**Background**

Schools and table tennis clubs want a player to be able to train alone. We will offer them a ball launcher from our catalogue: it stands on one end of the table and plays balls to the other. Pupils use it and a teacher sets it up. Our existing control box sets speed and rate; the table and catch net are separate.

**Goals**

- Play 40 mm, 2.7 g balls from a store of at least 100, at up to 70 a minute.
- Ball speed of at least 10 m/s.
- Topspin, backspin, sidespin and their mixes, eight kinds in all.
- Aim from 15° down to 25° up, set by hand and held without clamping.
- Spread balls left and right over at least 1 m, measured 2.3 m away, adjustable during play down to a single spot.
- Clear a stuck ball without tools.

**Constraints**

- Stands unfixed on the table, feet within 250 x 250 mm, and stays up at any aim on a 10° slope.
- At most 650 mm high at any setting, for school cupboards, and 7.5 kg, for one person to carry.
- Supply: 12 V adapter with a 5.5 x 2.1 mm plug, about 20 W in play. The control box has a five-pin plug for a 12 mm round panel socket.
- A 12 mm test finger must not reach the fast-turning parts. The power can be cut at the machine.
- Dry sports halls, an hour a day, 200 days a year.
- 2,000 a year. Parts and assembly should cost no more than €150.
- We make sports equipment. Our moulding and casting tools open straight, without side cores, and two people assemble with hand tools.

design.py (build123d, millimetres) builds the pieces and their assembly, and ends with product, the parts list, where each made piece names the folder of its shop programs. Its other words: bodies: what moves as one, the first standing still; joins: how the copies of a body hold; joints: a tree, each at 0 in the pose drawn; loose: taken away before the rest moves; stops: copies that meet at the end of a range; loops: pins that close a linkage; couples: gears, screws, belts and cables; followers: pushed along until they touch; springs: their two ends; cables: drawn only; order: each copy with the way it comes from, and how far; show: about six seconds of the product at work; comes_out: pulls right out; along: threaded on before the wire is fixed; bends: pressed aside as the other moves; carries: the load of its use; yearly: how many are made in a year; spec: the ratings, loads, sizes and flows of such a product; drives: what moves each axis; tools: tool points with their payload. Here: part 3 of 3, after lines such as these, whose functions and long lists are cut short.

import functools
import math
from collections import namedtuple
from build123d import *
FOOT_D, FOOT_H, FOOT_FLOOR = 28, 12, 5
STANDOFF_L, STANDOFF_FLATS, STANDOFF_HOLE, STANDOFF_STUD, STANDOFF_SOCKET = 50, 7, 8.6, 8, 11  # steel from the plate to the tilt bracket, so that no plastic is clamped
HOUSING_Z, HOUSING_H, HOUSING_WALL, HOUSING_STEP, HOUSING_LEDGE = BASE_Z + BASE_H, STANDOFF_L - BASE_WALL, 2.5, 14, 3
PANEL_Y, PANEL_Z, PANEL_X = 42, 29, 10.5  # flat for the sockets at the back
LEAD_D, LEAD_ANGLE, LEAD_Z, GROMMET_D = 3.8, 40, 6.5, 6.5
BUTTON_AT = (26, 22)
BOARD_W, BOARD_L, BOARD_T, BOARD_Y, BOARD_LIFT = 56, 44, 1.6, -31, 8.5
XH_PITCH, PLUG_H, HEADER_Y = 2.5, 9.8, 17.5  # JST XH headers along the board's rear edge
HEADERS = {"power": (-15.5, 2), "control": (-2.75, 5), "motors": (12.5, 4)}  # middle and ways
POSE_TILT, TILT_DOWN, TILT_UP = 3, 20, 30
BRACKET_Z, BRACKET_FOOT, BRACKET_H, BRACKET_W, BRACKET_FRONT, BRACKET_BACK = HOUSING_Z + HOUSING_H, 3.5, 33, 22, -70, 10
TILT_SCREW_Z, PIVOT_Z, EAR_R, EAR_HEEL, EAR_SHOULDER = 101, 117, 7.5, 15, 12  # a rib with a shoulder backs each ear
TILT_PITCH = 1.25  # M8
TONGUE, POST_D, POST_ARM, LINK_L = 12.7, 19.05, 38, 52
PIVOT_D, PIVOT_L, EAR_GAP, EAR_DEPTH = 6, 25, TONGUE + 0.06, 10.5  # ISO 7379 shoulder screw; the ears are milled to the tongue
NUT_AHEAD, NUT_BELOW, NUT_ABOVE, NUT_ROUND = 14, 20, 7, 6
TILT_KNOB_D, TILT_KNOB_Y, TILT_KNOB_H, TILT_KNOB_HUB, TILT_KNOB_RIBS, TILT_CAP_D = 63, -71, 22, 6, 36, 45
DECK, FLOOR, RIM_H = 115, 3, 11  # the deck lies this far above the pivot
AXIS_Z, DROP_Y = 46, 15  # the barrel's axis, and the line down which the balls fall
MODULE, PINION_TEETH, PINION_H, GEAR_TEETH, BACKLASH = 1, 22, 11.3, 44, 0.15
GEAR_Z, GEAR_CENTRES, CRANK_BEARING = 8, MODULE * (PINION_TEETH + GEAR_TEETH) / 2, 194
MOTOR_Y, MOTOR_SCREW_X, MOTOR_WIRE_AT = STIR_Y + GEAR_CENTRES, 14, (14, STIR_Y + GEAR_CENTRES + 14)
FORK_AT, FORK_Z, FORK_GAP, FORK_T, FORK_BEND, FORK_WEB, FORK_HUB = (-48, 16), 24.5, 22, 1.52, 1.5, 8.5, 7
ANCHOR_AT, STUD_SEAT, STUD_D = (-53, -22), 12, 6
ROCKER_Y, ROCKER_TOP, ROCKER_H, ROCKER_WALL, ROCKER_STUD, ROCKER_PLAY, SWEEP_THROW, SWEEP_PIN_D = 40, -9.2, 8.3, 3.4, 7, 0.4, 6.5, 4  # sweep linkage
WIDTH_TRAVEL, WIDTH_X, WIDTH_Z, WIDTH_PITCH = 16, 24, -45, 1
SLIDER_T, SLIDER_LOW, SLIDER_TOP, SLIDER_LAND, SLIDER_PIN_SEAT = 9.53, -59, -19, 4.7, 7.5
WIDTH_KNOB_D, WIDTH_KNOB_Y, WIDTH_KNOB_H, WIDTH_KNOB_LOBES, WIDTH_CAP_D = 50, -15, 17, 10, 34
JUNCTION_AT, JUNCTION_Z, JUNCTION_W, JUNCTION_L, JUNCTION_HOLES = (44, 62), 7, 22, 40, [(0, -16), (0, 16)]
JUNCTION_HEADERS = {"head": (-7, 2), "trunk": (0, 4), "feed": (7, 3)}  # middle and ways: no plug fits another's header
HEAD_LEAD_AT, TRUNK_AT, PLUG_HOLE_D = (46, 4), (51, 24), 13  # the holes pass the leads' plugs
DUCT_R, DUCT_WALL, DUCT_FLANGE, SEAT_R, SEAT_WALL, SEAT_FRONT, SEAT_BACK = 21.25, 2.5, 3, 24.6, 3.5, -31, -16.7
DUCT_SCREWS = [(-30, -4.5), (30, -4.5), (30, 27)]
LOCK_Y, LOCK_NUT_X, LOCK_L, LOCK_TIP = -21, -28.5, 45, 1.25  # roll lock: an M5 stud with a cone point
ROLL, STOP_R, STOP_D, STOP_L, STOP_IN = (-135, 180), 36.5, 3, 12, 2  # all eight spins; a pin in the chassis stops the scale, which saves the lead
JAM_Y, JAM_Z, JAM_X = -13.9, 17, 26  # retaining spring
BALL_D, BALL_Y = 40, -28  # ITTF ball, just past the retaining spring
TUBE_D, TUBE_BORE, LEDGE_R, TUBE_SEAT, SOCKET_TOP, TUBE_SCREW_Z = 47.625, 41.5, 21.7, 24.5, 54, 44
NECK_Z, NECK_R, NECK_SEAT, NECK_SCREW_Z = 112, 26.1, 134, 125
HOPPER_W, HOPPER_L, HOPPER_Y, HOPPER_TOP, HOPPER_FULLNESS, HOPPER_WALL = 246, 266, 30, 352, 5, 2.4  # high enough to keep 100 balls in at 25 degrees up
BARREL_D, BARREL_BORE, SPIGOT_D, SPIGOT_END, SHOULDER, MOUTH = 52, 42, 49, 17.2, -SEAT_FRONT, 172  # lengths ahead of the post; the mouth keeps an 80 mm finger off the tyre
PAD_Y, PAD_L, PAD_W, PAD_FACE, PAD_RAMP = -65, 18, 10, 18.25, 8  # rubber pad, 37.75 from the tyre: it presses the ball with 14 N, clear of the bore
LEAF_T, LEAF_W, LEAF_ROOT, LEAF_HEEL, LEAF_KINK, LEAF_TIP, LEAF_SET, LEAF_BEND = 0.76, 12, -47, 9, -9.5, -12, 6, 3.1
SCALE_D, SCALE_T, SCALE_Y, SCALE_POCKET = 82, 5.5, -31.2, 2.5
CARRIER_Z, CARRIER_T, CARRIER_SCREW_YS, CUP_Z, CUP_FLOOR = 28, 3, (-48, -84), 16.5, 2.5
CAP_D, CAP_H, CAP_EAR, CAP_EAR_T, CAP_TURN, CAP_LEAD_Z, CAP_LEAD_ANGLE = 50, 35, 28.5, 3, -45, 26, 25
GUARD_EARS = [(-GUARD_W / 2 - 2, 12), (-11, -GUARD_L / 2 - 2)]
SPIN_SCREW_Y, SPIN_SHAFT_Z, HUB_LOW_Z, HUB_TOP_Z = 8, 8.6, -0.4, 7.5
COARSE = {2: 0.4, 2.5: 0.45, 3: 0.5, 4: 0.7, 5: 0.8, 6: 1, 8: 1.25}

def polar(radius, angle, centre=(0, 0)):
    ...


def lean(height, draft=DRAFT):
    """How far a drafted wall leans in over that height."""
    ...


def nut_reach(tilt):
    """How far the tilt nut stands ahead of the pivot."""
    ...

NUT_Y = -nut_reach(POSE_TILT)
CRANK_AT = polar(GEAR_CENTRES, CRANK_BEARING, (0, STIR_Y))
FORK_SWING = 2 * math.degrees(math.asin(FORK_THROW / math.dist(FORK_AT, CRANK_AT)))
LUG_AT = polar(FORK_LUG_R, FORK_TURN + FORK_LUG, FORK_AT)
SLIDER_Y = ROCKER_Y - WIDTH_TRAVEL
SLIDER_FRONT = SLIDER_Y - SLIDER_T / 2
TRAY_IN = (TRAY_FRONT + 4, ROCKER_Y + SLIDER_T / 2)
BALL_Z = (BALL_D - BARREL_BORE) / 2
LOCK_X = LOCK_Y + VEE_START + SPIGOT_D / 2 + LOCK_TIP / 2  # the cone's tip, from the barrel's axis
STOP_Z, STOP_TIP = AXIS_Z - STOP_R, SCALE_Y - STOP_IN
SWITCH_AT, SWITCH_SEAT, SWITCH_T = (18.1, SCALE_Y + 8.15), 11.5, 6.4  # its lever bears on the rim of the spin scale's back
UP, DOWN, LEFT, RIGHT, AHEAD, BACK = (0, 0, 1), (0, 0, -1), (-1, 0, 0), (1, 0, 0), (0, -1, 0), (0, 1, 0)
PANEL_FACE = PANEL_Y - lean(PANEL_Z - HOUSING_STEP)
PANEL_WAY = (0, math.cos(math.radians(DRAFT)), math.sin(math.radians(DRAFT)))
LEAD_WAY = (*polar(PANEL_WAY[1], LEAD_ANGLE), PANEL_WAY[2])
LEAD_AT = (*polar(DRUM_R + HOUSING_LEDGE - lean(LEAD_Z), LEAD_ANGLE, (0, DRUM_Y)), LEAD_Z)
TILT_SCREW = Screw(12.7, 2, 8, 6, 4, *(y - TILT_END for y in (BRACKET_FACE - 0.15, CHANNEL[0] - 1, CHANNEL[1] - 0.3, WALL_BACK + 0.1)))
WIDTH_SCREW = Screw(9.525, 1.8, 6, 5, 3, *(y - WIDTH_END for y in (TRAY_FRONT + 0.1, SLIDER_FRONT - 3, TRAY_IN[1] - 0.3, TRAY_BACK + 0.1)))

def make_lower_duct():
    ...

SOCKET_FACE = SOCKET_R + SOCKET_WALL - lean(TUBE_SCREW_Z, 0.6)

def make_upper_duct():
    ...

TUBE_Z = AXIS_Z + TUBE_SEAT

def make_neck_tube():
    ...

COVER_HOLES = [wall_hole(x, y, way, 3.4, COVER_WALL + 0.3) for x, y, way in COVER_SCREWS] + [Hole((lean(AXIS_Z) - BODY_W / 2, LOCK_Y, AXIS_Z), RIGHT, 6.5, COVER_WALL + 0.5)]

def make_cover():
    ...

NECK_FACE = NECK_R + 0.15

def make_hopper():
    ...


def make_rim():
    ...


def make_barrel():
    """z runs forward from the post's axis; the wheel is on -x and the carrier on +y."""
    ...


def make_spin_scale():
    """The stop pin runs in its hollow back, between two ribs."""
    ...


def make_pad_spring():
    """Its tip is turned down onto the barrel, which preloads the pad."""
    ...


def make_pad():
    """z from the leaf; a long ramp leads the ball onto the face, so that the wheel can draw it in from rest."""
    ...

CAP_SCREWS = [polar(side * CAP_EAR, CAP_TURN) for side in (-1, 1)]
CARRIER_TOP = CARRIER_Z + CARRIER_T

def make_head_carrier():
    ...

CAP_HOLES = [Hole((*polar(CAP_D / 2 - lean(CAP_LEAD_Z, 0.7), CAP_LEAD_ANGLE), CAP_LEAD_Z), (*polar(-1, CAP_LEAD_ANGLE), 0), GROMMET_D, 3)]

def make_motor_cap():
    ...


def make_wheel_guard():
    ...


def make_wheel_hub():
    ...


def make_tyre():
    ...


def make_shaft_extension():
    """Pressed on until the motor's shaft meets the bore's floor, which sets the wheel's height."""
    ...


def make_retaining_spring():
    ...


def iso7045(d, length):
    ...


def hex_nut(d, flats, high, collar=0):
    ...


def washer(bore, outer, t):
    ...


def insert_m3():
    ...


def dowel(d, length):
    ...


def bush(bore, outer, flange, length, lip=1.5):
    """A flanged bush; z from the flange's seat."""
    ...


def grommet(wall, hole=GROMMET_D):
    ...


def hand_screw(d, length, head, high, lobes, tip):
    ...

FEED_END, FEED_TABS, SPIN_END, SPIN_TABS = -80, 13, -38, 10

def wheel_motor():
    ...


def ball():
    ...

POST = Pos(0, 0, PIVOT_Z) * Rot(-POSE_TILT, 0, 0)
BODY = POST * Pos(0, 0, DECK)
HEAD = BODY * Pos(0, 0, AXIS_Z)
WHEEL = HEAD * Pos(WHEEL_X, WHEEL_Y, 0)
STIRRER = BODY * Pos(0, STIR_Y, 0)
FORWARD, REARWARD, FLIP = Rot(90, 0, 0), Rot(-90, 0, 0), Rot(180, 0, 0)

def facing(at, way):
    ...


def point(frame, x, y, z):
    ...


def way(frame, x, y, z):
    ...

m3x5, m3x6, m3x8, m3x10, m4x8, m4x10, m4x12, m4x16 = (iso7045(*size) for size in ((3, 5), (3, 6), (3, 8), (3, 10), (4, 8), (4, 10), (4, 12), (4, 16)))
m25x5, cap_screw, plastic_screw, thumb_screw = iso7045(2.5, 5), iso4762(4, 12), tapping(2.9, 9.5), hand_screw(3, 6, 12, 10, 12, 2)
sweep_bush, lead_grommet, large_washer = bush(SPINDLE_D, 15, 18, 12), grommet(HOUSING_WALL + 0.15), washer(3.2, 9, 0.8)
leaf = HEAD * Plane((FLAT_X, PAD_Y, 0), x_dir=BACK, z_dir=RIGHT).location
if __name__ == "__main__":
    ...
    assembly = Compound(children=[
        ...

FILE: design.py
        *[BODY * Pos(*at, 0) * FLIP * grommet(FLOOR, PLUG_HOLE_D) for at in (HEAD_LEAD_AT, TRUNK_AT)],  # Chassis grommet
        BODY * Pos(*MOTOR_WIRE_AT, FLOOR) * bush(3.4, 4.54, 7, FLOOR + 1.5),  # Wire grommet-1
        HEAD * make_lower_duct(),  # Lower duct-1
        HEAD * make_upper_duct(),  # Upper duct-1
        *[HEAD * Pos(*at, DUCT_FLANGE) * m4x16 for at in DUCT_SCREWS],  # Duct screw
        HEAD * facing((-JAM_X, JAM_Y, JAM_Z), RIGHT) * make_retaining_spring(),  # Retaining spring-1
        HEAD * Plane((LOCK_NUT_X, LOCK_Y, 0), x_dir=UP, z_dir=LEFT).location * hex_nut(5, 8, 4.7),  # Lock nut-1
        HEAD * facing((-LOCK_X - LOCK_L, LOCK_Y, 0), LEFT) * hand_screw(5, LOCK_L, 20, 13, 6, LOCK_TIP),  # Spin lock knob-1
        BODY * Pos(0, DROP_Y, TUBE_Z) * make_neck_tube(),  # Neck tube-1
        HEAD * facing((SOCKET_FACE + 0.02, DROP_Y, TUBE_SCREW_Z), RIGHT) * m3x6,  # Tube screw-1
        BODY * make_cover(),  # Cover-1
        *[BODY * facing(h.at, -Vector(h.along)) * m3x6 for h in COVER_HOLES[:-1]],  # Cover screw
        BODY * make_hopper(),  # Hopper-1
        BODY * facing((-NECK_FACE - 0.04, DROP_Y, NECK_SCREW_Z), LEFT) * washer(3.2, 7, 0.5),  # Hopper washer-1
        BODY * facing((-NECK_FACE - 0.54, DROP_Y, NECK_SCREW_Z), LEFT) * thumb_screw,  # Hopper screw-1
        BODY * Pos(0, 0, HOPPER_TOP) * make_rim(),  # Rim-1
        HEAD * FORWARD * make_barrel(),  # Barrel-1
        HEAD * Pos(0, SCALE_Y, 0) * FORWARD * make_spin_scale(),  # Spin scale-1
        BODY * Pos(0, STOP_TIP, STOP_Z) * REARWARD * dowel(STOP_D, STOP_L),  # Roll stop pin-1
        leaf * make_pad_spring(),  # Pad spring-1
        leaf * make_pad(),  # Pad-1
        leaf * insert_m3(),  # Pad insert-1
        *[leaf * Pos(x, 0, LEAF_T) * iso7045(3, 4) for x in (0, LEAF_ROOT - PAD_Y)],  # Pad screw
        WHEEL * make_head_carrier(),  # Head carrier-1
        *[HEAD * Pos(0, y, CARRIER_TOP) * m3x10 for y in CARRIER_SCREW_YS],  # Carrier screw
        WHEEL * Pos(0, 0, CUP_Z + CUP_FLOOR) * FLIP * wheel_motor(),  # Wheel motor-1
        WHEEL * Pos(0, 0, SPIN_SHAFT_Z) * dowel(2.3, CUP_Z + CUP_FLOOR + 7.9 - SPIN_SHAFT_Z),  # Wheel motor shaft-1
        *[WHEEL * Pos(0, side * SPIN_SCREW_Y, CUP_Z) * FLIP * m25x5 for side in (-1, 1)],  # Wheel motor screw
        WHEEL * make_shaft_extension(),  # Shaft extension-1
        WHEEL * make_wheel_hub(),  # Wheel hub-1
        WHEEL * make_tyre(),  # Tyre-1
        WHEEL * Pos(0, 0, HUB_LOW_Z - 0.8) * large_washer,  # Wheel washer-1
        WHEEL * Pos(0, 0, HUB_LOW_Z - 0.8) * FLIP * m3x5,  # Wheel screw-1
        WHEEL * make_wheel_guard(),  # Wheel guard-1
        *[WHEEL * Pos(*at, CARRIER_TOP) * plastic_screw for at in GUARD_EARS],  # Guard screw
        WHEEL * Pos(0, 0, CARRIER_TOP) * make_motor_cap(),  # Motor cap-1
        WHEEL * Pos(0, 0, CARRIER_TOP) * facing(CAP_HOLES[0].at, -Vector(CAP_HOLES[0].along)) * lead_grommet,  # Cap grommet-1
        *[WHEEL * Pos(*at, CARRIER_TOP + CAP_EAR_T) * m3x6 for at in CAP_SCREWS],  # Cap screw
        HEAD * Pos(0, BALL_Y, BALL_Z) * ball(),  # Ball-1
    ])


# ---- The product
def made(name, material, finish, **more):
    return {name: {"folder": name.lower().replace(" ", "_"), "material": material, "finish": finish, **more}}


def bought(name, what, finish=None, **more):
    return {name: {"bought": what, **({"finish": finish} if finish else {}), **more}}


def thread(male, d, start, end, pitch=None):
    return {"male": male, "d": d, "pitch": pitch or COARSE[d], "from": list(start), "to": list(end)}


def copies(name, count):
    return [f"{name}-{k + 1}" for k in range(count)]


def ones(*names):
    return [f"{name}-1" for name in names]


def put(names, frame=None, side=UP, travel=40):
    """A step of the assembly: the copies come from that side, in that link's frame."""
    step = {"put": names if isinstance(names, list) else [names]}
    return step if frame is None else {**step, "from": way(frame, *side), "travel": travel}


def group(name, *steps):
    return {"group": name, "steps": list(steps)}


def hinge(name, on, moves, frame, at, axis, **more):
    return {"name": name, "type": "hinge", "on": on, "moves": moves, "at": point(frame, *at), "axis": way(frame, *axis), **more}


def cable(d, colour, *stations):
    """stations: (body, frame, place, heading)."""
    return {"d": d, "finish": f"{colour} rubber", "through": [[body, point(frame, *at), way(frame, *heading)] for body, frame, at, heading in stations]}


def run(body, frame, *stations):
    return [(body, frame, at, heading) for at, heading in stations]


def service_loop(x):
    """The last stations of a lead to the driver board: a loop in the housing's nose, which lets the hatch come 80 down with its plugs in."""
    r, y = 12, -42
    return [((x, y, PLUG_TOP + 3 * r), AHEAD), ((x, y - r, PLUG_TOP + 2 * r), DOWN), ((x, y, PLUG_TOP + r), BACK), ((x, PLUG_Y - r, PLUG_TOP + r), BACK), ((x, PLUG_Y, PLUG_TOP), DOWN)]


def junction_plug(name, x=0):
    return JUNCTION_AT[0] + x, JUNCTION_AT[1] + JUNCTION_HEADERS[name][0], JUNCTION_Z + BOARD_T + PLUG_H


WORLD = Pos(0, 0, 0)
CREAM, BLACK, GREY, PAINT = "#ddd5b5 plastic", "black plastic", "#8f9a9a plastic", "black paint"
STEEL, CAST, SPRING = "free-cutting steel 11SMnPb30", "aluminium A380", "spring steel"
FEED_MOTOR = "37 mm spur gear motor, brushed, 12 V 0.5 A 6 W, 145:1, 83 rpm, 0.3 N m"
WHEEL_MOTOR = "385 brushed DC motor, 12 V 1.1 A 13 W, 12000 rpm"
PLUG_TOP = FOOT_H + BOARD_LIFT + BOARD_T + PLUG_H
PLUG_Y, SOCKET_Z, BUTTON_TABS = BOARD_Y + HEADER_Y, HOUSING_Z + PANEL_Z, BRACKET_Z - 19.1
PLUGS = {"Power": (2, "Driver"), "Control": (5, "Driver"), "Motor": (4, "Driver"), "Head": (2, "Junction"), "Trunk": (4, "Junction"), "Feed": (3, "Junction")}  # ways, board
LEAD_ENTRY = Vector(LEAD_AT) + Vector(0, 0, HOUSING_Z)
CAP_LEAD = (*polar(1, CAP_LEAD_ANGLE), 0)
CAP_LEAD_TOP = CARRIER_TOP + CAP_LEAD_Z

product = {
    "name": "Table tennis robot",
    "yearly": 2000,
    "pieces": {
        **made("Base plate", "mild steel S235", PAINT),
        **made("Base shell", "ABS", BLACK),
        **made("Low housing", "ABS", BLACK),
        **made("Driver board", "FR4", "green plastic"),
        **made("Tilt bracket", CAST, PAINT),
        **made("Tilt screw", STEEL, "blackened steel", threads=[thread(True, 8, (0, 0, TILT_SCREW.thread), (0, 0, TILT_SCREW.shoulder))]),
        **made("Tilt nut", "mild steel S235", "blackened steel", threads=[thread(False, 8, (0, -NUT_AHEAD, 0), (0, TONGUE / 2, 0))]),
        **made("Tilt link", "steel DC01", PAINT),
        **made("Link pin", STEEL, "blackened steel"),
        **made("Tilt knob", "ABS", GREY),
        **made("Tilt knob cap", "ABS", BLACK),
        **made("Post", STEEL, "blackened steel"),
        **made("Sweep bracket", CAST, PAINT),
        **made("Sweep screw", STEEL, "blackened steel", threads=[thread(True, 6, (0, 0, WIDTH_SCREW.thread), (0, 0, WIDTH_SCREW.shoulder))]),
        **made("Sweep slider", "mild steel S235", "blackened steel", threads=[thread(False, 6, (WIDTH_X, WIDTH_Z, 0), (WIDTH_X, WIDTH_Z, SLIDER_T))]),
        **made("Positioning spring", SPRING, "steel"),
        **made("Sweep knob", "ABS", GREY),
        **made("Sweep knob cap", "ABS", "#55504e plastic"),
        **made("Chassis", CAST, PAINT),
        **made("Gear stud", STEEL, "blackened steel"),
        **made("Fork stud", STEEL, "blackened steel"),
        **made("Pinion", "acetal (POM)", "white plastic"),
        **made("Main gear", "PA6", "white plastic"),
        **made("Crank gear", "acetal (POM)", "white plastic"),
        **made("Stirrer shaft", "stainless steel 303", "stainless steel"),
        **made("Stirring bar", "PA6-GF30", BLACK),
        **made("Sweep crank", STEEL, "blackened steel"),
        **made("Rocker", "zinc", PAINT),
        **made("Fork", "steel DC01", "zinc steel"),
        **made("Fork spring", SPRING, "steel"),
        **made("Retaining spring", SPRING, "steel", flexible=True),
        **made("Motor cover", "ABS", BLACK),
        **made("Lower duct", "PA6-GF30", BLACK),
        **made("Upper duct", "PA6-GF30", BLACK),
        **made("Neck tube", "aluminium 6061-T6", "dark grey anodised aluminium"),
        **made("Cover", "ABS", CREAM),
        **made("Hopper", "ABS", CREAM),
        **made("Rim", "ABS", BLACK),
        **made("Barrel", "aluminium 6061-T6", "aluminium"),
        **made("Spin scale", "ABS", BLACK),
        **made("Pad spring", SPRING, "blackened steel", flexible=True),
        **made("Pad", "rubber NR", "black rubber"),
        **made("Head carrier", CAST, PAINT),
        **made("Shaft extension", "brass C360", "brass"),
        **made("Wheel hub", "PA6", "white plastic"),
        **made("Tyre", "rubber NR", "#b8641e rubber"),
        **made("Wheel guard", "PC", "clear"),
        **made("Motor cap", "ABS", BLACK),
        **made("Board hatch", "ABS", BLACK),
        **made("Junction board", "FR4", "green plastic"),
        **made("Stirring finger", "stainless steel 304", "stainless steel", flexible=True),
        **bought("Feed motor", FEED_MOTOR, "zinc steel", material="steel", grams=320, threads=[thread(False, 3, (x, 0, 0), (x, 0, -5)) for x in (-MOTOR_SCREW_X, MOTOR_SCREW_X)]),
        **bought("Feed motor shaft", FEED_MOTOR, "steel", material="steel", grams=6),
        **bought("Wheel motor", WHEEL_MOTOR, "zinc steel", material="steel", grams=70, threads=[thread(False, 2.5, (0, y, 0), (0, y, -5)) for y in (-SPIN_SCREW_Y, SPIN_SCREW_Y)]),
        **bought("Wheel motor shaft", WHEEL_MOTOR, "steel", material="steel", grams=0.7),
        **bought("Ball", "table tennis ball 40 mm", "white plastic", material="ABS", grams=2.7, prop=True),
        **bought("Foot", "rubber bumper foot 28 x 12 with steel washer", "black rubber", material="rubber", grams=8),
        **bought("Sweep bush", "sintered bronze flanged bush 12 x 15 x 12", "bronze", material="sintered bronze", grams=6),
        **bought("Stirrer bush", "sintered bronze flanged bush 6 x 10 x 6", "bronze", material="sintered bronze", grams=3),
        **bought("Clip bearing", "slit plastic clip bearing 6 x 7.2 for a 4 mm wall", BLACK, material="PA6", grams=0.1),
        **bought("Pinion washer", "push-on retaining washer for a 6 mm shaft", "blackened steel", material="spring steel", grams=0.4),
        **bought("Thrust washer", "DIN 988 shim ring 12 x 18 x 1", "steel", material="steel", grams=1),
        **{k: v for name in ("Sweep tail washer", "Wheel washer") for k, v in bought(name, "ISO 7093 large washer M3, 200 HV", "blackened steel", material="steel", grams=0.35).items()},
        **{k: v for name in ("Slider pin", "Crank pin") for k, v in bought(name, "ISO 8734 hardened dowel pin 4 x 14", "steel", material="steel", grams=1.4).items()},
        **bought("Guide rod", "hardened ground rod 5 x 35", "steel", material="steel", grams=5.4),
        **bought("Tilt guide rod", "hardened ground rod 8 x 60", "steel", material="steel", grams=24),
        **bought("Standoff", "steel hex standoff M4 x 50, male and female, 7 across flats", "zinc steel", material="steel", grams=16,
                 threads=[thread(True, 4, (0, 0, 0), (0, 0, -STANDOFF_STUD)), thread(False, 4, (0, 0, STANDOFF_L), (0, 0, STANDOFF_L - STANDOFF_SOCKET))]),
        **bought("Pivot bolt", "ISO 7379 shoulder screw 6 x 25, M5", "blackened steel", material="steel", grams=9, threads=[thread(True, 5, (0, 0, -PIVOT_L), (0, 0, -PIVOT_L - 9.5))]),
        **bought("Pivot spring", "DIN 2093 disc spring B 12.5 x 6.2 x 0.5", "blackened steel", material="spring steel", grams=0.35),
        **bought("Anchor pin", "DIN 1469 grooved pin with neck 3 x 12", "steel", material="steel", grams=0.6),
        **bought("Gear pin", "ISO 8752 spring pin 2 x 12", "blackened steel", material="spring steel", grams=0.2),
        **bought("Crank cross pin", "ISO 8752 spring pin 2 x 18", "blackened steel", material="spring steel", grams=0.3),
        **bought("Spin lock knob", "star knob 20 with stud M5 x 45, cone point", BLACK, material="steel", grams=10, threads=[thread(True, 5, (0, 0, 0), (0, 0, -LOCK_L))]),
        **{k: v for name in ("Hopper screw", "Bar screw")
           for k, v in bought(name, "knurled knob 12 with stud M3 x 6", BLACK, material="steel", grams=2, threads=[thread(True, 3, (0, 0, 0), (0, 0, -6))]).items()},
        **bought("Control socket", "GX12 panel socket, 5 pins", "chrome", material="zinc", grams=6, threads=[thread(True, 12, (0, 0, 0), (0, 0, -9), 1)]),
        **bought("Socket nut", "GX12 panel nut M12 x 1", "chrome", material="brass", grams=2, threads=[thread(False, 12, (0, 0, 0), (0, 0, 2.5), 1)]),
        **bought("Stop button", "latching push switch, 7 mm bush, 30 V 3 A", BLACK, material="PA6", grams=2, threads=[thread(True, 7, (0, 0, 3), (0, 0, -HOUSING_WALL), 0.75)]),
        **bought("Head switch", "subminiature snap switch with hinge lever, changeover, 5 A", BLACK, material="PA6", grams=2),
        **bought("Switch screw", "pan head screw M2 x 10", "steel", material="steel", grams=0.3, threads=[thread(True, 2, (0, 0, 0), (0, 0, -10))]),
        **bought("Button nut", "panel nut M7 x 0.75", "blackened steel", material="steel", grams=0.6, threads=[thread(False, 7, (0, 0, 0), (0, 0, 1.8), 0.75)]),
        **bought("Housing grommet", "strain relief bush for 3.8 cable, 2.5 wall", "black rubber", material="rubber", grams=0.2),
        **bought("Cap grommet", "strain relief bush for 3.8 cable, 2.5 wall", "black rubber", material="rubber", grams=0.2),
        **bought("Wire grommet", "nylon cable bush 3.4 x 4.5 x 3", BLACK, material="PA6", grams=0.1),
        **bought("Chassis grommet", "split strain relief bush for 3.8 cable, 13 hole, 3 wall", "black rubber", material="rubber", grams=1),
        **{k: v for name, (ways, board) in PLUGS.items() for part in ("header", "plug")
           for k, v in bought(f"{name} {part}", f"JST XH {part}, {ways} ways, 3 A", "white plastic", material="PA6", grams=0.5).items()},
        # Screws in the head, in the standoffs and in both ends of the lead screws have a locking patch, and the pad's insert a closed end
        **{name: {"bought": what} for name, what in {
            "Power jack": "JACK 5.5x2.1", "Jack nut": "ISO4035 M8x1", "Foot screw": "ISO7045 M4x12", "Board screw": "TAPPING 2.9x9.5",
            "Tilt tail washer": "ISO7089 M4", "Link clip": "DIN6799 4", "Hatch screw": "ISO7045 M4x8", "Spindle clip": "DIN6799 9", "Stud clip": "DIN6799 5",
            "Pivot nut": "ISO7040 M5", "Roll stop pin": "ISO2338 3x12",
            "Sweep knob screw": "ISO7045 M3x12", "Feed motor screw": "ISO7045 M3x6", "Motor cover screw": "ISO7045 M3x8",
            "Rocker washer": "ISO7089 M4", "Rocker screw": "TAPPING 3.5x9.5", "Terminal screw": "ISO7045 M3x8", "Duct screw": "ISO7045 M4x16",
            "Lock nut": "ISO4032 M5", "Tube screw": "ISO7045 M3x6", "Cover screw": "ISO7045 M3x6", "Pad insert": "INSERT M3x4", "Pad screw": "ISO7045 M3x4",
            "Wheel motor screw": "ISO7045 M2.5x5", "Wheel screw": "ISO7045 M3x5"}.items()},
        **{name: {"bought": what, "finish": "blackened steel"} for name, what in {
            "Bracket screw": "ISO4762 M4x12", "Tilt tail screw": "ISO4762 M4x8", "Sweep tail screw": "ISO4762 M3x8", "Hopper washer": "ISO7089 M3",
            "Tilt knob screw": "ISO7045 M4x12", "Pivot washer": "ISO7089 M6", "Collar screw": "ISO7045 M4x10",
            "Carrier screw": "ISO7045 M3x10", "Guard screw": "TAPPING 2.9x9.5", "Cap screw": "ISO7045 M3x6"}.items()},
    },
    "bodies": {
        "frame": ones("Base plate", "Base shell", "Low housing", "Tilt bracket"),
        "tilt knob": ones("Tilt screw", "Tilt tail washer", "Tilt tail screw", "Tilt knob", "Tilt knob cap", "Tilt knob screw"),
        "tilt nut": ones("Tilt nut"),
        "link": ["Tilt link-1", *copies("Link pin", 2), *copies("Link clip", 2)],
        "post": [*ones("Post", "Sweep bracket", "Positioning spring", "Thrust washer", "Spindle clip"), *copies("Guide rod", 2), *copies("Collar screw", 2)],
        "sweep knob": ones("Sweep screw", "Sweep tail washer", "Sweep tail screw", "Sweep knob", "Sweep knob cap", "Sweep knob screw"),
        "slider": ones("Sweep slider", "Slider pin"),
        "body": [*ones("Chassis", "Gear stud", "Fork stud", "Feed motor", "Motor cover", "Fork spring", "Junction board", "Wire grommet", "Stirrer bush", "Clip bearing", "Lower duct", "Upper duct",
                       "Retaining spring", "Lock nut", "Neck tube", "Tube screw", "Cover", "Hopper", "Hopper washer", "Hopper screw", "Rim", "Roll stop pin",
                       "Head header", "Trunk header", "Feed header", "Head plug", "Trunk plug", "Feed plug", "Head switch"),
                 *[c for name in ("Sweep bush", "Stud clip", "Feed motor screw", "Motor cover screw", "Terminal screw", "Switch screw", "Chassis grommet") for c in copies(name, 2)],
                 *copies("Anchor pin", 3), *copies("Duct screw", 3), *copies("Cover screw", 5)],
        "feed shaft": ones("Feed motor shaft", "Pinion", "Pinion washer"),
        "stirrer": [*ones("Stirrer shaft", "Main gear", "Gear pin", "Sweep crank", "Crank cross pin", "Crank pin", "Stirring bar", "Bar screw"), *copies("Stirring finger", 2)],
        "rocker": ones("Rocker", "Rocker washer", "Rocker screw"),
        "crank": ones("Crank gear"),
        "fork": ones("Fork"),
        "lock knob": ones("Spin lock knob"),
        "head": [*ones("Barrel", "Spin scale", "Pad spring", "Pad", "Pad insert", "Head carrier", "Wheel motor", "Wheel guard", "Motor cap", "Cap grommet"),
                 *[c for name in ("Pad screw", "Carrier screw", "Wheel motor screw", "Guard screw", "Cap screw") for c in copies(name, 2)]],
        "wheel": ones("Wheel motor shaft", "Shaft extension", "Wheel hub", "Tyre", "Wheel washer", "Wheel screw"),
        "ball": ones("Ball"),
    },

    "joins": [
        *[[f"{name} header-1", f"{board} board-1", "solder"] for name, (ways, board) in PLUGS.items()],
        *[[f"{name} plug-1", f"{name} header-1", "press"] for name in PLUGS],  # contacts and two small barbs hold them
        ["Housing grommet-1", "Low housing-1", "snap"], ["Cap grommet-1", "Motor cap-1", "snap"], *[[c, "Chassis-1", "snap"] for c in copies("Chassis grommet", 2)],
        ["Tilt guide rod-1", "Tilt bracket-1", "press"], *[[c, "Sweep bracket-1", "press"] for c in copies("Guide rod", 2)], ["Slider pin-1", "Sweep slider-1", "press"],
        *[[c, "Chassis-1", "press"] for c in (*copies("Sweep bush", 2), *ones("Stirrer bush", "Gear stud", "Fork stud", "Anchor pin", "Roll stop pin"))],
        ["Clip bearing-1", "Cover-1", "snap"], ["Wire grommet-1", "Chassis-1", "glue"], ["Anchor pin-2", "Upper duct-1", "press"], ["Anchor pin-3", "Upper duct-1", "press"],
        ["Pinion washer-1", "Feed motor shaft-1", "press"], ["Crank pin-1", "Sweep crank-1", "press"],
        ["Gear pin-1", "Stirrer shaft-1", "press"], ["Crank cross pin-1", "Stirrer shaft-1", "press"], *[[c, "Stirring bar-1", "press"] for c in copies("Stirring finger", 2)],
        ["Rim-1", "Hopper-1", "glue"], ["Spin scale-1", "Barrel-1", "glue"], ["Pad-1", "Pad insert-1", "overmould"],
        ["Shaft extension-1", "Wheel motor shaft-1", "press"], ["Tyre-1", "Wheel hub-1", "glue"],
    ],
    "joints": [
        hinge("tilt knob", "frame", "tilt knob", WORLD, (0, TILT_KNOB_Y, TILT_SCREW_Z), BACK, range=[(nut_reach(TILT_UP) + NUT_Y) * 360 / TILT_PITCH, (nut_reach(-TILT_DOWN) + NUT_Y) * 360 / TILT_PITCH]),
        {"name": "tilt nut", "type": "slide", "on": "frame", "moves": "tilt nut", "at": [0, NUT_Y, TILT_SCREW_Z], "axis": BACK, "range": [-nut_reach(-TILT_DOWN) - NUT_Y, -nut_reach(TILT_UP) - NUT_Y]},
        hinge("link", "tilt nut", "link", WORLD, (0, NUT_Y, PIVOT_Z), RIGHT),
        hinge("tilt", "frame", "post", POST, (0, 0, 0), LEFT, range=[-TILT_DOWN - POSE_TILT, TILT_UP - POSE_TILT]),
        hinge("sweep knob", "post", "sweep knob", BODY, (WIDTH_X, WIDTH_KNOB_Y, WIDTH_Z), BACK, range=[-WIDTH_TRAVEL * 360 / WIDTH_PITCH, 0]),
        {"name": "sweep width", "type": "slide", "on": "post", "moves": "slider", "at": point(BODY, WIDTH_X, SLIDER_Y, WIDTH_Z), "axis": way(BODY, *BACK), "range": [0, WIDTH_TRAVEL]},
        hinge("feed", "body", "feed shaft", BODY, (0, MOTOR_Y, 0), DOWN),
        hinge("sweep", "post", "body", BODY, (0, 0, 0), UP, range=[-15, 15]),
        hinge("stirrer", "body", "stirrer", STIRRER, (0, 0, 0), UP),
        hinge("rocker", "body", "rocker", BODY, (0, ROCKER_Y, 0), UP),
        hinge("fork crank", "body", "crank", BODY, (*CRANK_AT, GEAR_Z), DOWN),
        hinge("fork", "body", "fork", BODY, (*FORK_AT, FORK_Z), DOWN, range=[0, FORK_SWING]),
        {"name": "spin lock", "type": "screw", "on": "body", "moves": "lock knob", "at": point(HEAD, LOCK_NUT_X, LOCK_Y, 0), "axis": way(HEAD, *LEFT), "pitch": 0.8, "range": [0, 13 * 360], "comes_out": True},
        hinge("spin roll", "body", "head", HEAD, (0, LOCK_Y, 0), BACK, range=list(ROLL), after={"spin lock": 360}, holds_by=["Spin lock knob-1", "Barrel-1"]),
        hinge("wheel", "head", "wheel", WHEEL, (0, 0, 0), DOWN),
        {"name": "shot", "type": "slide", "on": "body", "moves": "ball", "at": point(HEAD, 0, BALL_Y, BALL_Z), "axis": way(HEAD, *AHEAD), "range": [0, 300], "loose": True},  # the ball flies free from the mouth
    ],
    "loops": [
        {"between": ["link", "post"], "at": point(POST, 0, 0, POST_ARM), "axis": RIGHT},
        {"between": ["rocker", "stirrer"], "type": "slot", "at": point(STIRRER, 0, SWEEP_THROW, ROCKER_TOP - 4), "axis": way(BODY, *UP), "along": way(BODY, *BACK)},
        {"between": ["rocker", "slider"], "type": "slot", "at": point(BODY, 0, SLIDER_Y, ROCKER_TOP - 5), "axis": way(BODY, *UP), "along": way(BODY, *BACK)},
    ],
    "couples": [
        {"follows": "tilt nut", "drive": "tilt knob", "ratio": -TILT_PITCH / 360, "between": ["Tilt nut-1", "Tilt screw-1"]},
        {"follows": "sweep width", "drive": "sweep knob", "ratio": -WIDTH_PITCH / 360, "between": ["Sweep slider-1", "Sweep screw-1"]},
        {"follows": "stirrer", "drive": "feed", "ratio": PINION_TEETH / GEAR_TEETH, "between": ["Main gear-1", "Pinion-1"]},
        {"follows": "fork crank", "drive": "stirrer", "ratio": GEAR_TEETH / PINION_TEETH, "between": ["Crank gear-1", "Main gear-1"]},
    ],
    "followers": [{"joint": "fork", "between": ["Fork-1", "Crank gear-1"], "toward": 1}],
    "bends": [["Tyre-1", "Ball-1"], ["Pad-1", "Ball-1"]],
    "stops": [
        *[{"joint": "tilt nut", "at": -nut_reach(tilt) - NUT_Y, "between": ["Tilt nut-1", "Tilt bracket-1"]} for tilt in (-TILT_DOWN, TILT_UP)],
        *[{"joint": "sweep width", "at": at, "between": ["Sweep slider-1", "Sweep bracket-1"]} for at in (0, WIDTH_TRAVEL)],
        *[{"joint": "spin roll", "at": at, "between": ["Spin scale-1", "Roll stop pin-1"]} for at in ROLL],
    ],
    "springs": [
        {"copy": "Fork spring-1", "from": ["body", point(BODY, *ANCHOR_AT, FORK_Z + FORK_T / 2)], "to": ["fork", point(BODY, *LUG_AT, FORK_Z + FORK_T / 2)]},
        {"copy": "Positioning spring-1", "from": ["post", point(BODY, WIDTH_X, TRAY_IN[0], WIDTH_Z)], "to": ["slider", point(BODY, WIDTH_X, SLIDER_FRONT, WIDTH_Z)]},
        {"copy": "Retaining spring-1", "from": ["body", point(HEAD, -JAM_X, JAM_Y, JAM_Z)], "to": ["body", point(HEAD, JAM_X, JAM_Y, JAM_Z)]},  # each ball bows it up by 3
    ],
    "drives": [
        {"joint": "feed", "by": ["Feed motor-1", "Feed motor shaft-1"], "rated": 0.3, "peak": 0.38, "speed": 83 * 6, "brake": False},  # peak: at the board's cut-off, 0.6 A
        {"joint": "wheel", "by": ["Wheel motor-1", "Wheel motor shaft-1"], "rated": 0.008, "peak": 0.017, "speed": 12000 * 6, "brake": False},  # peak: at the board's limit, 2 A
    ],
    "tools": [{"on": "Barrel-1", "at": point(HEAD, 0, -MOUTH, 0), "payload_kg": 0.0027}],
    "carries": [{"on": ["Hopper-1"], "newtons": 4.5}],  # 168 balls, a full hopper
    # Rails: 12 V 2 A from a plug-in adapter, by the jack and the latching stop button to the driver board's J1 and its resettable fuse; 5 V 0.1 A from U1 for U2 and the control box.
    # Wheel motor, 1.1 A: Q1, J3.1 and J3.2, four-core trunk lead, junction board, two-core lead to the head. With the head out, the head switch parts the motor from 12 V at the junction board and shorts its winding. U2 reads the shunt R8 and holds the winding to 2 A; the wheel starts at that current.
    # Feed motor, 0.5 A (cut off at 0.6 A, which the shunt R5 senses): Q2, J3.3 and J3.4, trunk lead, junction board, two wires down the motor cover.
    # Stall: after 1 s at either limit U2 switches both motors off, until the run switch is opened and closed again. It does the same when the wheel's current vanishes while Q1 is on.
    # Control box, left out: GX12 socket, five-core lead, J2; unplugged, it holds U2 in reset. The stop button opens the 12 V rail, and so both drives. No brakes, encoders or fans.
    "cables": [
        cable(1.5, "red", *run("frame", WORLD, ((-PANEL_X, PANEL_FACE - 13, SOCKET_Z + 2), AHEAD), ((-1, 15, 50), (1, -0.3, -0.6)), ((16, 15, 44), (1, 0.4, 0)), ((BUTTON_AT[0] - 2.25, BUTTON_AT[1], BUTTON_TABS), UP))),
        cable(1.5, "red", *run("frame", WORLD, ((BUTTON_AT[0] + 2.25, BUTTON_AT[1], BUTTON_TABS), DOWN), ((26, 8, 42), AHEAD), ((24, -30, 38), AHEAD), ((2, -51, 37), LEFT), ((-17.5, -32, 42), BACK),
                               ((-16.75, PLUG_Y, PLUG_TOP), DOWN))),
        cable(1.5, "black", *run("frame", WORLD, ((-PANEL_X, PANEL_FACE - 13, SOCKET_Z - 2.5), AHEAD), ((-8, 0, 58), (0, -1, 0.3)), *service_loop(-14.25))),
        cable(3.5, "grey", *run("frame", WORLD, ((PANEL_X, PANEL_FACE - 14, SOCKET_Z), AHEAD), ((-1, -2, 62), (-0.2, -1, 0.2)), *service_loop(HEADERS["control"][0]))),
        cable(LEAD_D, "black",
              *run("frame", WORLD, *[(at, -Vector(heading)) for at, heading in reversed(service_loop(HEADERS["motors"][0]))], ((6.5, -4, 58), (0, 1, -0.7)), ((14, 15, 36), (0.8, 0.7, -0.3)),
                   *[(LEAD_ENTRY + Vector(LEAD_WAY) * out, LEAD_WAY) for out in (-6, 3)], ((59, 33, 44), (0.6, -0.6, 1)), ((64, 24, 64), (0, -0.3, 1))),
              *run("body", BODY, ((54, 2, -128), (-0.45, -0.55, 1)), ((37, -14, -90), (0.1, 0.1, 1)), ((54, 12, -56), (0.1, 0.7, 1)), ((*TRUNK_AT, -8), UP), ((*TRUNK_AT, 8), UP),
                   ((49, 45, 46), (-0.2, 1, 0)), (junction_plug("trunk"), DOWN))),
        *[cable(1.5, colour, *run("body", BODY, (junction_plug("feed", -side * XH_PITCH), UP), ((24, 94 - side, 24), (-0.5, 1, -0.3)), ((MOTOR_WIRE_AT[0] + side * 0.6, MOTOR_WIRE_AT[1] - side * 0.6, 6), DOWN),
                                  ((13.85 + side * 0.6, MOTOR_Y + 13.85 - side * 0.6, -20), DOWN), ((13.4 + side * 0.6, MOTOR_Y + 13.4 - side * 0.6, FEED_END - 3), DOWN),
                                  ((side * 6 + 4, MOTOR_Y + 7, FEED_END - 12), (-0.6, -0.6, 0)), ((side * FEED_TABS, MOTOR_Y, FEED_END - 5), UP))) for side, colour in ((1, "yellow"), (-1, "blue"))],
        cable(LEAD_D, "black",
              *run("body", BODY, (junction_plug("head"), UP), ((43, 37, 36), AHEAD), ((*HEAD_LEAD_AT, 8), DOWN), ((*HEAD_LEAD_AT, -12), DOWN), ((58, -16, -54), (0.2, -1, -0.6)), ((56, -48, -44), (-0.2, -0.6, 1)),
                   ((42, -48, 10), (-0.1, 0, 1))),
              *run("head", HEAD, ((33, -46, 20), (-0.3, 0, 1)), ((6, -50, 50), (-1, -0.2, 0.55))),
              *run("head", WHEEL, ((*polar(CAP_D / 2 + 3, CAP_LEAD_ANGLE), CAP_LEAD_TOP), -Vector(CAP_LEAD)), ((*polar(19, CAP_LEAD_ANGLE), CAP_LEAD_TOP), -Vector(CAP_LEAD)))),
        cable(2.8, "black", *run("body", BODY, ((SWITCH_AT[0], -14.6, 14.7), RIGHT), ((30, -13.9, 12), RIGHT), ((39.6, -4.5, 9), BACK), ((39.6, 27, 9), BACK), ((36, 47, 15), BACK),
                                 ((36, 55, JUNCTION_Z + BOARD_T), DOWN))),  # head switch, soldered to the junction board
        *[cable(1.2, colour, *run("head", WHEEL, ((*polar(19, CAP_LEAD_ANGLE), CAP_LEAD_TOP), (-1, 0, 0.6)), ((side * SPIN_TABS, 1.4, CUP_Z + CUP_FLOOR - SPIN_END + 4), AHEAD))) for side, colour in ((1, "red"), (-1, "black"))],
    ],
    "order": [
        put("Base plate-1"), put(copies("Foot", 4), WORLD, DOWN), put(copies("Foot screw", 4), WORLD, DOWN), put(copies("Standoff", 4), WORLD), put("Base shell-1", WORLD, UP, 80),
        group("housing", put("Low housing-1"), put(ones("Power jack", "Control socket"), WORLD, PANEL_WAY, 20), put("Housing grommet-1", WORLD, LEAD_WAY, 10),
              put(ones("Jack nut", "Socket nut"), WORLD, -Vector(PANEL_WAY), 14), put("Stop button-1", WORLD, DOWN, 60), put("Button nut-1", WORLD)),
        put("@housing", WORLD, UP, 60), put("Tilt bracket-1", WORLD), put(copies("Bracket screw", 4), WORLD, UP, 60),
        group("board", put("Driver board-1"), put(ones("Power header", "Control header", "Motor header"), WORLD)),
        group("hatch", put("Board hatch-1"), put("@board", WORLD), put(copies("Board screw", 4), WORLD), put(ones("Power plug", "Control plug", "Motor plug"), WORLD)),
        put("@hatch", WORLD, DOWN), put(copies("Hatch screw", 2), WORLD, DOWN),
        put("Tilt nut-1", WORLD), put("Tilt guide rod-1", WORLD, AHEAD, 70), put("Tilt screw-1", WORLD, AHEAD, 80), put("Tilt tail washer-1", WORLD, BACK), put("Tilt tail screw-1", WORLD, BACK),
        group("slider", put("Sweep slider-1"), put("Slider pin-1", BODY)),
        group("adjuster", put("Sweep bracket-1"), put("@slider", BODY), put("Positioning spring-1", BODY),  # laid in its cradle with the slider at the rear, squeezed by 4
              put(copies("Guide rod", 2), BODY, BACK, 45), put("Sweep screw-1", BODY, AHEAD, 90),
              put("Sweep tail washer-1", BODY, BACK), put("Sweep tail screw-1", BODY, BACK), put("Sweep knob-1", BODY, AHEAD), put("Sweep knob cap-1", BODY, AHEAD), put("Sweep knob screw-1", BODY, AHEAD)),
        group("pivot", put("Pivot bolt-1"), put("Pivot spring-1", WORLD, RIGHT), put("Pivot spring-2", WORLD, RIGHT)),
        put("Post-1", POST), put("@pivot", WORLD, LEFT), put("Pivot washer-1", WORLD, RIGHT), put("Pivot nut-1", WORLD, RIGHT),  # tight on the bolt's shoulder
        put("Tilt link-1", WORLD, (0, -1, 0.1)), put(copies("Link pin", 2), WORLD, RIGHT), put("Link clip-1", WORLD, BACK, 6), put("Link clip-2", POST, AHEAD, 10),
        put("Tilt knob-1", WORLD, AHEAD), put("Tilt knob cap-1", WORLD, AHEAD), put("Tilt knob screw-1", WORLD, AHEAD),
        put("@adjuster", BODY, UP, 90), put(copies("Collar screw", 2), BODY, LEFT), put("Thrust washer-1", BODY, UP, 50),
        group("stirrer", put("Stirrer shaft-1"), put("Sweep crank-1", BODY, DOWN), put("Crank cross pin-1", BODY, LEFT), put("Crank pin-1", BODY, DOWN)),
        group("junction", put("Junction board-1"), put(ones("Head header", "Trunk header", "Feed header"), BODY)),
        group("chassis", put("Chassis-1"), put(["Sweep bush-1", *ones("Stirrer bush", "Gear stud", "Fork stud", "Anchor pin", "Wire grommet")], BODY), put("Sweep bush-2", BODY, DOWN), put("Roll stop pin-1", BODY, AHEAD),
              put(ones("Feed motor", "Feed motor shaft"), BODY, DOWN), put(copies("Feed motor screw", 2), BODY), put("Pinion-1", BODY), put("Pinion washer-1", BODY),
              put("@stirrer", BODY, DOWN, 220), put("Rocker-1", BODY, DOWN), put("Rocker washer-1", BODY), put("Rocker screw-1", BODY),
              put("Main gear-1", BODY, UP, 200), put("Gear pin-1", BODY, RIGHT, 20), put("Crank gear-1", BODY), put("Stud clip-1", BODY, RIGHT, 10),  # timed: the two gears' marks face each other
              put("Motor cover-1", BODY, DOWN, 100), put(copies("Motor cover screw", 2), BODY, DOWN), put("@junction", BODY), put(copies("Terminal screw", 2), BODY), put("Head switch-1", BODY), put(copies("Switch screw", 2), BODY), put("Feed plug-1", BODY)),
        put("@chassis", BODY, UP, 50), put("Spindle clip-1", BODY, BACK, 18), put("Trunk plug-1", BODY), put("Chassis grommet-2", BODY, DOWN, 15),
        group("wheel", put("Wheel hub-1"), put("Tyre-1", HEAD, DOWN)),
        group("motor", put(ones("Wheel motor", "Wheel motor shaft")), put("Shaft extension-1", HEAD, DOWN)),  # pressed with the shaft's rear end on the anvil, so that the bearings take no load
        group("thrower", put("Head carrier-1"), put("@motor", HEAD), put(copies("Wheel motor screw", 2), HEAD, DOWN),
              put("@wheel", HEAD, DOWN), put("Wheel washer-1", HEAD, DOWN), put("Wheel screw-1", HEAD, DOWN), put("Wheel guard-1", HEAD, DOWN, 50), put(copies("Guard screw", 2), HEAD),
              put("Motor cap-1", HEAD), put(copies("Cap screw", 2), HEAD), put("Cap grommet-1", HEAD, CAP_LEAD, 10)),
        group("pad", put("Pad insert-1"), put("Pad-1", HEAD, LEFT), put("Pad spring-1", HEAD, RIGHT), put("Pad screw-1", HEAD, RIGHT)),
        group("head", put("Barrel-1"), put("Spin scale-1", HEAD, BACK), put("@pad", HEAD, RIGHT), put("Pad screw-2", HEAD, RIGHT),
              put("@thrower", HEAD, UP, 50), put(copies("Carrier screw", 2), HEAD)),
        put("Lower duct-1", BODY), put("Fork-1", BODY), put("Stud clip-2", BODY, LEFT, 12), put("Fork spring-1", BODY, LEFT, 20), put("Lock nut-1", BODY),
        group("duct", put("Upper duct-1"), put(["Anchor pin-2", "Anchor pin-3"], BODY), put("Retaining spring-1", BODY)),
        put("@duct", BODY, UP, 60), put(copies("Duct screw", 3), BODY, UP, 70), put("Neck tube-1", BODY), put("Tube screw-1", BODY, RIGHT),
        put("@head", BODY, AHEAD), put("Head plug-1", BODY), put("Chassis grommet-1", BODY, DOWN, 15),
        group("cover", put("Cover-1"), put("Clip bearing-1", BODY)),
        put("@cover", BODY, UP, 200), put(["Cover screw-1", "Cover screw-2"], BODY, (1, 0, lean(1))), put(["Cover screw-3", "Cover screw-4"], BODY, (-1, 0, lean(1))), put("Cover screw-5", BODY, (0, -1, lean(1))),
        put("Spin lock knob-1", BODY, LEFT, 50),  # two turns back, it lets the head come out, and a stuck ball with it
        group("hopper", put("Hopper-1"), put("Rim-1", BODY)),
        group("bar", put("Stirring bar-1"), put("Stirring finger-1", BODY, LEFT), put("Stirring finger-2", BODY, RIGHT)),
        put("@hopper", BODY, UP, 90), put("Hopper washer-1", BODY, LEFT), put("Hopper screw-1", BODY, LEFT), put("@bar", BODY), put("Bar screw-1", BODY),
        {"put": ["Ball-1"], "path": [[v * (DROP_Y - BALL_Y) for v in way(BODY, *BACK)], [v * HOPPER_TOP for v in way(BODY, *UP)]]},
    ],
    "show": [
        {"move": {"tilt knob": -2600}, "seconds": 0.7},
        {"move": {"tilt knob": 1500, "spin lock": 360}, "seconds": 0.9},
        {"move": {"spin roll": 180}, "seconds": 0.9},
        {"move": {"spin roll": 90}, "seconds": 0.4},
        {"move": {"spin lock": 0}, "seconds": 0.3},
        {"move": {"feed": 1080, "wheel": 5400}, "seconds": 2.4, "steady": True},
        {"move": {"feed": 1260, "wheel": 6300, "shot": BALL_D}, "seconds": 0.4, "steady": True},
        {"move": {"feed": 1440, "wheel": 7200, "shot": 300}, "seconds": 0.4, "steady": True},
    ],
    "spec": {"size": [None, None, 592], "grams": 6750, "volts": 12, "watts": 20},
}
